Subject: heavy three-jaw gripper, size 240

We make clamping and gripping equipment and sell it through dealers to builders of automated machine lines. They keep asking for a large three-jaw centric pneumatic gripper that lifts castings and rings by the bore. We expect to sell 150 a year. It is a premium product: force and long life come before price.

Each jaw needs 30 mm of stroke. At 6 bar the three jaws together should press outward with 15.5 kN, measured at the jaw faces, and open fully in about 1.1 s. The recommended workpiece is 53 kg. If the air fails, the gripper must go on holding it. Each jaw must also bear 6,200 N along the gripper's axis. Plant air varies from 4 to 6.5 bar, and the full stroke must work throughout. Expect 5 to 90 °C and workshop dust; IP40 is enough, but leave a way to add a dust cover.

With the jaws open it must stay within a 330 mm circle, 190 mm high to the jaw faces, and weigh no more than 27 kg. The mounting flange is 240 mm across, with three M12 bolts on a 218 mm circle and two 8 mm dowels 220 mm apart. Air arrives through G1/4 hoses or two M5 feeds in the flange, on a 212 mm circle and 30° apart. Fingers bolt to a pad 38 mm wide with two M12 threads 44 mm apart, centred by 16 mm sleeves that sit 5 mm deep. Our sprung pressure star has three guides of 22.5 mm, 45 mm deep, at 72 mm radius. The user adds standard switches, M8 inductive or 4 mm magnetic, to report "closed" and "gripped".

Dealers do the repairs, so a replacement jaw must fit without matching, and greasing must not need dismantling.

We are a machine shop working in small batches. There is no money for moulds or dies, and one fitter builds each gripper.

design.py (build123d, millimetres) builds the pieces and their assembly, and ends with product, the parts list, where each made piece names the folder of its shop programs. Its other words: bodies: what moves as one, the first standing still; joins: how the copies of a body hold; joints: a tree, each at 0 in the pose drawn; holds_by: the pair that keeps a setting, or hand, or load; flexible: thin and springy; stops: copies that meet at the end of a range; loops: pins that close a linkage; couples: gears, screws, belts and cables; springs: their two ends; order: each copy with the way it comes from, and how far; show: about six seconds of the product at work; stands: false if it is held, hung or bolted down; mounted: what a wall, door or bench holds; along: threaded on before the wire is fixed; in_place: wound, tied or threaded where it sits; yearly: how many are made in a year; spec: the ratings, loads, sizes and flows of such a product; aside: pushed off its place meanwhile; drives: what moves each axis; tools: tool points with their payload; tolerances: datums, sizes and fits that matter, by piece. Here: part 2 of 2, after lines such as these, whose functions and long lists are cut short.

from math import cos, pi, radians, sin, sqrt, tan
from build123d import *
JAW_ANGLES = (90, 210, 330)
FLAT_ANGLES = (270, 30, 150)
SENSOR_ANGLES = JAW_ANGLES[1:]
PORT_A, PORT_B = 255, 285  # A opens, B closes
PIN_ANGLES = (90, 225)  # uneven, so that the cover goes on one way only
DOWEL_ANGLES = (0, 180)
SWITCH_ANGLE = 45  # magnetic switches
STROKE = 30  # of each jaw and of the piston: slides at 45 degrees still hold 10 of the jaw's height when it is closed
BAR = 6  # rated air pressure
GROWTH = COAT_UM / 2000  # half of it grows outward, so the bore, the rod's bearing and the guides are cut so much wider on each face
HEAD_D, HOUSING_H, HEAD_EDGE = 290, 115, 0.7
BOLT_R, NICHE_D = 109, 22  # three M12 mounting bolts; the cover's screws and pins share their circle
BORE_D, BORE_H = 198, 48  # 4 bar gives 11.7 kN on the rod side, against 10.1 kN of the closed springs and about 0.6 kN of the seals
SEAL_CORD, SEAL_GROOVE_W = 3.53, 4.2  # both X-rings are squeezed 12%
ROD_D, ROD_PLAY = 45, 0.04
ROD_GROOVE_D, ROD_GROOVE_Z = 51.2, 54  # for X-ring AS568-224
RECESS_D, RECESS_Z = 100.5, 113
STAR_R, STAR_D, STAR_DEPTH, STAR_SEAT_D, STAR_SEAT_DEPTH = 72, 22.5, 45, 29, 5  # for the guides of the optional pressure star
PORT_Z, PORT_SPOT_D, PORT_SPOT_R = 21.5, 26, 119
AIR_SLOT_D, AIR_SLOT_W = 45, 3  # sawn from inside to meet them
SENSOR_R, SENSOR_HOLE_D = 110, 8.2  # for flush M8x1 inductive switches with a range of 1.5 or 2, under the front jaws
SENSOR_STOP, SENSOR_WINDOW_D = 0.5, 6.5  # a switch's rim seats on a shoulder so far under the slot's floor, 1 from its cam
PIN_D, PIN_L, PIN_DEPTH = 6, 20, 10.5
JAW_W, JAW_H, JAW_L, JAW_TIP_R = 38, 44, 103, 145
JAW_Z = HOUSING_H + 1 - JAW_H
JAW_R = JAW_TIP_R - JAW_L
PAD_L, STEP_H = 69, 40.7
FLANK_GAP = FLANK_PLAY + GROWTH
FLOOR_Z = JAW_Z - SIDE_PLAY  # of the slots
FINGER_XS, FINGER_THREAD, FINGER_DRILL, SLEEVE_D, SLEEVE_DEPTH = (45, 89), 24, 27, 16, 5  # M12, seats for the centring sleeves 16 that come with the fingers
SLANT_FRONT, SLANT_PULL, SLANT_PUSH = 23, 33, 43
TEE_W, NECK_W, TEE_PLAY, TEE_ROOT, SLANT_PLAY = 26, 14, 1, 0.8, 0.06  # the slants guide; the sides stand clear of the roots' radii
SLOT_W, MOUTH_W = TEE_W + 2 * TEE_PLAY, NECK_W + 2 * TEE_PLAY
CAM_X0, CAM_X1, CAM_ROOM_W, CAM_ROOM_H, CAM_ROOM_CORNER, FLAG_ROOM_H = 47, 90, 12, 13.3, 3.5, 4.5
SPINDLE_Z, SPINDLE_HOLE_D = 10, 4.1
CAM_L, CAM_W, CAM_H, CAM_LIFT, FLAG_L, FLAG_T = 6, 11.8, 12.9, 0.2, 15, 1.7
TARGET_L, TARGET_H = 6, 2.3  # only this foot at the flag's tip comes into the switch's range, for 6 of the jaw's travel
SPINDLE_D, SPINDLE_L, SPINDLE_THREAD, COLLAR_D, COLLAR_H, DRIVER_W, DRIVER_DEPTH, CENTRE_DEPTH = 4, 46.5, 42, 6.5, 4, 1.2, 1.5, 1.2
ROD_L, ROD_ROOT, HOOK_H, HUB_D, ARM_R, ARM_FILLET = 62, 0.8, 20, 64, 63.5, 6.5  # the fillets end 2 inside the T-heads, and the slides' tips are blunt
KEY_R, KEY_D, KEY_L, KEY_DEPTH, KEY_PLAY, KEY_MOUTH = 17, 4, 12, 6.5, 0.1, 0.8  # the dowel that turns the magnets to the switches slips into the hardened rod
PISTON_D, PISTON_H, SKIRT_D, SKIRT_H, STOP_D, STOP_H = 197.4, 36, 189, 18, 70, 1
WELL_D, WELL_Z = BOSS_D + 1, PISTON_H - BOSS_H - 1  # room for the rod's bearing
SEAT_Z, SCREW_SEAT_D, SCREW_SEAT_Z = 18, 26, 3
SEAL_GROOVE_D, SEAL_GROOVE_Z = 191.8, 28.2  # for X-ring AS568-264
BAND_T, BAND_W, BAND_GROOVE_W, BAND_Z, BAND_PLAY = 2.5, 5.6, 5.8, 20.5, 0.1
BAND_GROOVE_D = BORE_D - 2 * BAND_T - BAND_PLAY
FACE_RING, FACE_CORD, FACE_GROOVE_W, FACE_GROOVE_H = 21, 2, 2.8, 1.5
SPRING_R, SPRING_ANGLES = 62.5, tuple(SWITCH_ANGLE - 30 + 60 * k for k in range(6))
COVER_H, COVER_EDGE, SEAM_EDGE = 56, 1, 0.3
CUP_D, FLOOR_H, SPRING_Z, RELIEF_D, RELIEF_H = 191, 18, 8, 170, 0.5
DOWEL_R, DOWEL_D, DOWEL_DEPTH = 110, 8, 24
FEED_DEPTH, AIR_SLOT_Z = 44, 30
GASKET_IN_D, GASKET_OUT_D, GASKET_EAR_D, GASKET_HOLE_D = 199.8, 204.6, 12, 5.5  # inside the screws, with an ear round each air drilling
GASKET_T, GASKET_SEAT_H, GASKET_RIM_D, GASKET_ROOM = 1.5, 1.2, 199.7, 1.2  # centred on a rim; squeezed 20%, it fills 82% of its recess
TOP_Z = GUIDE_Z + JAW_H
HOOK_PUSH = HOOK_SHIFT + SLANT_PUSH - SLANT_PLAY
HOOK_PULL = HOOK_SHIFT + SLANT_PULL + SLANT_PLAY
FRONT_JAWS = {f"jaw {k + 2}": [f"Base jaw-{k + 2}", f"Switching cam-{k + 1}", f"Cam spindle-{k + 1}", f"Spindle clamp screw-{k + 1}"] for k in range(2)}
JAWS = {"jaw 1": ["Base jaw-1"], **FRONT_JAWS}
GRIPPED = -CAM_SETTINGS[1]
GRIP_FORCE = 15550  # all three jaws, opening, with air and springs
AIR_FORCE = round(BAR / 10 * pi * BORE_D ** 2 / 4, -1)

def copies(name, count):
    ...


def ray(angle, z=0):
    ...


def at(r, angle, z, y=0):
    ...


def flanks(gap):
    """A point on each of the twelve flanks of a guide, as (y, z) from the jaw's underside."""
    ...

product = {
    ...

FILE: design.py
    "order": [
        {"put": ["Housing-1"]},
        {"put": ["Rod seal-1"], "from": [0, 0, -1], "travel": 60},  # folded to pass the hole
        {"put": ["Base jaw-1"], "from": ray(JAW_ANGLES[0]), "travel": JAW_L + 5},
        *[step for a, (body, (jaw, cam, spindle, screw)) in zip(SENSOR_ANGLES, FRONT_JAWS.items()) for step in (
            {"group": body, "steps": [{"put": [jaw]}, {"put": [cam], "from": [0, 0, -1], "travel": 15}, {"put": [spindle], "from": ray(a), "travel": SPINDLE_L + 8},
                                      {"put": [screw], "from": ray(a), "travel": 12}]},
            {"put": [f"@{body}"], "from": ray(a), "travel": JAW_L + 5})],
        # The hook is held by its top thread 12 above its place, and the jaws are pushed in against it one by one;
        # as it sinks, the ramps on their lips catch its slides, and it draws all three in
        {"put": ["Wedge hook-1"], "from": [0, 0, 1], "travel": 90, "aside": {copy: at(ARM_R - JAW_R + 1, a, 0) for a, body in zip(JAW_ANGLES, JAWS.values()) for copy in body}},
        {"group": "piston", "steps": [
            {"put": ["Piston-1"]},
            {"put": [*copies("Magnet", 3), "Piston pin-1", "Rod end O-ring-1"], "from": [0, 0, 1], "travel": 30},
            {"put": ["Piston seal-1"], "from": [0, 0, 1], "travel": 15},  # stretched over the rim
            {"put": ["Guide band-1"], "in_place": "wound"}]},  # a cut strip, wrapped into its groove
        {"put": ["@piston"], "from": [0, 0, -1], "travel": 60},
        {"put": ["Piston screw, thread lock-1"], "from": [0, 0, -1], "travel": 75},
        {"put": copies("Outer spring", 6), "from": [0, 0, -1], "travel": 45},
        {"put": copies("Inner spring", 6), "from": [0, 0, -1], "travel": 90},
        {"group": "cover", "steps": [
            {"put": ["Deep cover-1"]},
            {"put": copies("Centring pin", 2), "from": [0, 0, 1], "travel": 15},
            {"put": ["Cover gasket-1"], "from": [0, 0, 1], "travel": 15},
            {"put": copies("Feed plug", 2), "from": [0, 0, -1], "travel": 10}]},
        # The cover goes on and comes off only in a press, or on three M12 rods through the mounting holes, which hold the springs through all of their preload
        {"put": ["@cover"], "from": [0, 0, -1], "travel": 60},
        {"put": copies("Cover screw, thread lock", 8), "from": [0, 0, -1], "travel": 75},
        {"put": copies("Feed O-ring", 2), "from": [0, 0, -1], "travel": 5},
        {"put": ["Top plate-1"], "from": [0, 0, 1], "travel": 10},
        {"put": copies("Plate screw", 3), "from": [0, 0, 1], "travel": 12},
        *[step for k, a in enumerate(SENSOR_ANGLES) for step in (
            {"put": [f"Sensor holder-{k + 1}"], "from": ray(a), "travel": 40},
            {"put": [f"Holder screw-{k + 1}", f"Holder screw-{k + 3}", f"Switch clamp screw-{k + 1}"], "from": ray(a), "travel": 40})],
        {"put": ["Grease nipple-1"], "from": ray(FLAT_ANGLES[0]), "travel": 22},
    ],
    "show": [{"move": {"piston": -STROKE}, "seconds": 2.1}, {"move": {"piston": GRIPPED}, "seconds": 0.7}, {"move": {"piston": GRIPPED}, "seconds": 0.8},
             {"move": {"piston": -STROKE}, "seconds": 1.3}, {"move": {"piston": 0}, "seconds": 1.1}],
    # The housing's limits hold as cut; anodising then brings bore, bearing and guides to their nominal sizes
    "tolerances": {
        "Housing": {"general": "ISO 2768-mK", "datums": [at(BOLT_R, 0, 0), at(BORE_D / 2 + GROWTH, 0, BORE_H / 2), at(BOLT_R, PIN_ANGLES[0], PIN_DEPTH / 2)],
                    "features": [{"at": at(BORE_D / 2 + GROWTH, 0, BORE_H / 2), "size": "H8", "ra": 0.4},
                                 {"at": at(ROD_D / 2 + GROWTH, 0, BORE_H), "size": "H7", "position": 0.04, "ra": 0.4},
                                 {"at": at(ROD_GROOVE_D / 2 + GROWTH, 0, ROD_GROOVE_Z + SEAL_GROOVE_W / 2), "size": "H9", "position": 0.05, "ra": 1.6},
                                 {"at": at(BOLT_R, PIN_ANGLES[0], PIN_DEPTH / 2), "size": "H7", "position": 0.03},
                                 *({"at": at(BOLT_R, a, JAW_Z + z, y), "place": 0.025} for a in JAW_ANGLES for y, z in flanks(FLANK_GAP)),
                                 *({"at": at(STAR_R + STAR_D, a, FLOOR_Z), "place": 0.05} for a in JAW_ANGLES),
                                 *({"at": at(SENSOR_R, a, FLOOR_Z - SENSOR_STOP, (SENSOR_HOLE_D + SENSOR_WINDOW_D) / 4), "place": 0.05} for a in SENSOR_ANGLES),
                                 {"at": at(SPRING_R, 0, BORE_H), "place": 0.05}, {"at": at(RECESS_D / 2 - 3, FLAT_ANGLES[0], RECESS_Z), "place": 0.1},
                                 {"at": at(STAR_R + STAR_D, FLAT_ANGLES[0], HOUSING_H), "place": 0.1}]},
        "Deep cover": {"general": "ISO 2768-mK", "datums": [at(DOWEL_R, 90, 0), *(at(DOWEL_R, a, DOWEL_DEPTH / 2) for a in DOWEL_ANGLES)],
                       "features": [*({"at": at(DOWEL_R, a, DOWEL_DEPTH / 2), "size": "H7", "position": 0.03} for a in DOWEL_ANGLES),
                                    *({"at": at(BOLT_R, a, COVER_H - PIN_DEPTH / 2), "size": "H7", "position": 0.03} for a in PIN_ANGLES),
                                    {"at": at(BOLT_R, 0, COVER_H), "place": 0.05}, {"at": at(GASKET_OUT_D / 2, 0, COVER_H - GASKET_SEAT_H), "place": 0.05},
                                    {"at": at(CUP_D / 2, 0, AIR_SLOT_Z), "size": "H11"}, {"at": at(GASKET_RIM_D / 2, 0, COVER_H - GASKET_SEAT_H / 2), "size": "h10"}]},
        # Flanks and slants are held to the pad and the sleeve seats, and the hook's slides to its rod, so that the three fingers stand on one circle
        "Base jaw": {"general": "ISO 2768-mK", "datums": [[sum(FINGER_XS) / 2, 0, JAW_H], *([x + SLEEVE_D / 2, 0, JAW_H - SLEEVE_DEPTH / 2] for x in FINGER_XS)],
                     "features": [*({"at": [x + SLEEVE_D / 2, 0, JAW_H - SLEEVE_DEPTH / 2], "size": "H7", "position": 0.02} for x in FINGER_XS),
                                  *({"at": [JAW_L / 2, y, z], "place": 0.01, "ra": 0.4} for y, z in flanks(0)),
                                  *({"at": [slant / 2, (TEE_W + MOUTH_W) / 4, slant / 2], "place": 0.01, "ra": 0.4} for slant in (SLANT_PULL, SLANT_PUSH)),
                                  {"at": [JAW_L - PAD_L - 5, 0, STEP_H], "place": 0.1}, {"at": [JAW_L / 2, CAM_ROOM_W, 0], "place": 0.1},
                                  *({"at": [sum(FINGER_XS) / 2, way * JAW_W / 2, STEP_H], "place": 0.05} for way in (1, -1)),
                                  *({"at": [sum(FINGER_XS) / 2, way * CAM_ROOM_W / 2, CAM_ROOM_H / 2], "place": 0.04} for way in (1, -1)),
                                  {"at": [sum(FINGER_XS) / 2, 0, CAM_ROOM_H], "place": 0.05},
                                  {"at": [CAM_X1 + 2, SPINDLE_HOLE_D / 2, SPINDLE_Z], "size": "H11", "position": 0.1}]},
        "Wedge hook": {"general": "ISO 2768-mK", "datums": [at(KEY_R, 0, 0), at((ROD_D - ROD_PLAY) / 2, 0, ROD_L / 2), at(KEY_R, SWITCH_ANGLE, KEY_DEPTH / 2)],
                       "features": [{"at": at((ROD_D - ROD_PLAY) / 2, 0, ROD_L / 2), "size": "h6", "ra": 0.2},
                                    {"at": at(KEY_R, SWITCH_ANGLE, KEY_DEPTH / 2), "size": "H10", "position": 0.05},
                                    *({"at": at(slant - ROD_L - HOOK_H / 2, a, ROD_L + HOOK_H / 2, way * (TEE_W + MOUTH_W) / 4), "place": 0.01, "ra": 0.4}
                                      for a in JAW_ANGLES for slant, way in ((HOOK_PUSH, 0), (HOOK_PULL, 1), (HOOK_PULL, -1))),
                                    {"at": at(KEY_R, 0, ROD_L + HOOK_H), "place": 0.1}, {"at": at(HUB_D / 2 - 3, FLAT_ANGLES[0], ROD_L), "place": 0.1}]},
        "Piston": {"general": "ISO 2768-mK", "datums": [at(KEY_R, 0, SEAT_Z), at(ROD_D / 2, 0, SEAT_Z + 2), at(KEY_R, SWITCH_ANGLE, SEAT_Z - KEY_L / 4)],
                   "features": [{"at": at(ROD_D / 2, 0, SEAT_Z + 2), "size": "H7"},
                                {"at": at(SEAL_GROOVE_D / 2, 0, SEAL_GROOVE_Z + SEAL_GROOVE_W / 2), "size": "h8", "position": 0.03, "ra": 1.6},
                                {"at": at(BAND_GROOVE_D / 2, 0, BAND_Z + BAND_GROOVE_W / 2), "size": "h8", "position": 0.03},
                                {"at": at(PISTON_D / 2, 0, SEAL_GROOVE_Z - 1), "size": "h9"}, {"at": at(SKIRT_D / 2, 0, SKIRT_H / 2), "size": "h11"},
                                {"at": at(KEY_R, SWITCH_ANGLE, SEAT_Z - KEY_L / 4), "size": "H7", "position": 0.03},
                                {"at": at((STOP_D + WELL_D) / 4, 0, PISTON_H), "place": 0.05}, {"at": at(SKIRT_D / 2 + 2, 0, SKIRT_H), "place": 0.05},
                                {"at": at((FACE_RING + FACE_CORD) / 2, 0, SEAT_Z - FACE_GROOVE_H), "place": 0.05}]},
        "Switching cam": {"general": "ISO 2768-fK", "datums": [[0, 0, CAM_L + FLAG_L - TARGET_L / 2], [CAM_W / 2, CAM_H / 2, CAM_L / 2]],
                          "features": [{"at": [-CAM_W / 2, CAM_H / 2, CAM_L / 2], "place": 0.05}, {"at": [0, CAM_H, CAM_L / 2], "place": 0.05}]},
    },
    "stands": False,
    "mounted": ["Deep cover-1"],
    "spec": {
        "size": [None, None, TOP_Z],
        "grams": 24000,
        "ip": 40,  # the guides are open
        "celsius": [5, 90],
        "mates": [["Housing-1", "G1/4"], ["Base jaw-1", "M12"], ["Deep cover-1", "M5"]],
        "flows": [{"of": "air", "bar": BAR, "in": at(PORT_SPOT_R - 2, PORT_A, COVER_H + PORT_Z), "out": [0, 0, FLOOR_H + 5], "bore": 3},
                  {"of": "air", "bar": BAR, "in": at(PORT_SPOT_R - 2, PORT_B, COVER_H + PORT_Z), "out": at(BORE_D / 2 + 2, PORT_B, COVER_H + BORE_H - AIR_SLOT_W / 2), "bore": 2.5}],
        "work": [{"drive": "piston", "by": "fluid", "out": "jaw 1", "travel": STROKE, "newtons": round(GRIP_FORCE / 3), "rated": AIR_FORCE}],
        "loads": [{"in": "Housing-1", "bar": 6.5}, {"on": "Base jaw-1", "newtons": 6200, "way": [0, 0, -1], "at": at(JAW_R + sum(FINGER_XS) / 2, JAW_ANGLES[0], TOP_Z)}],
    },
}
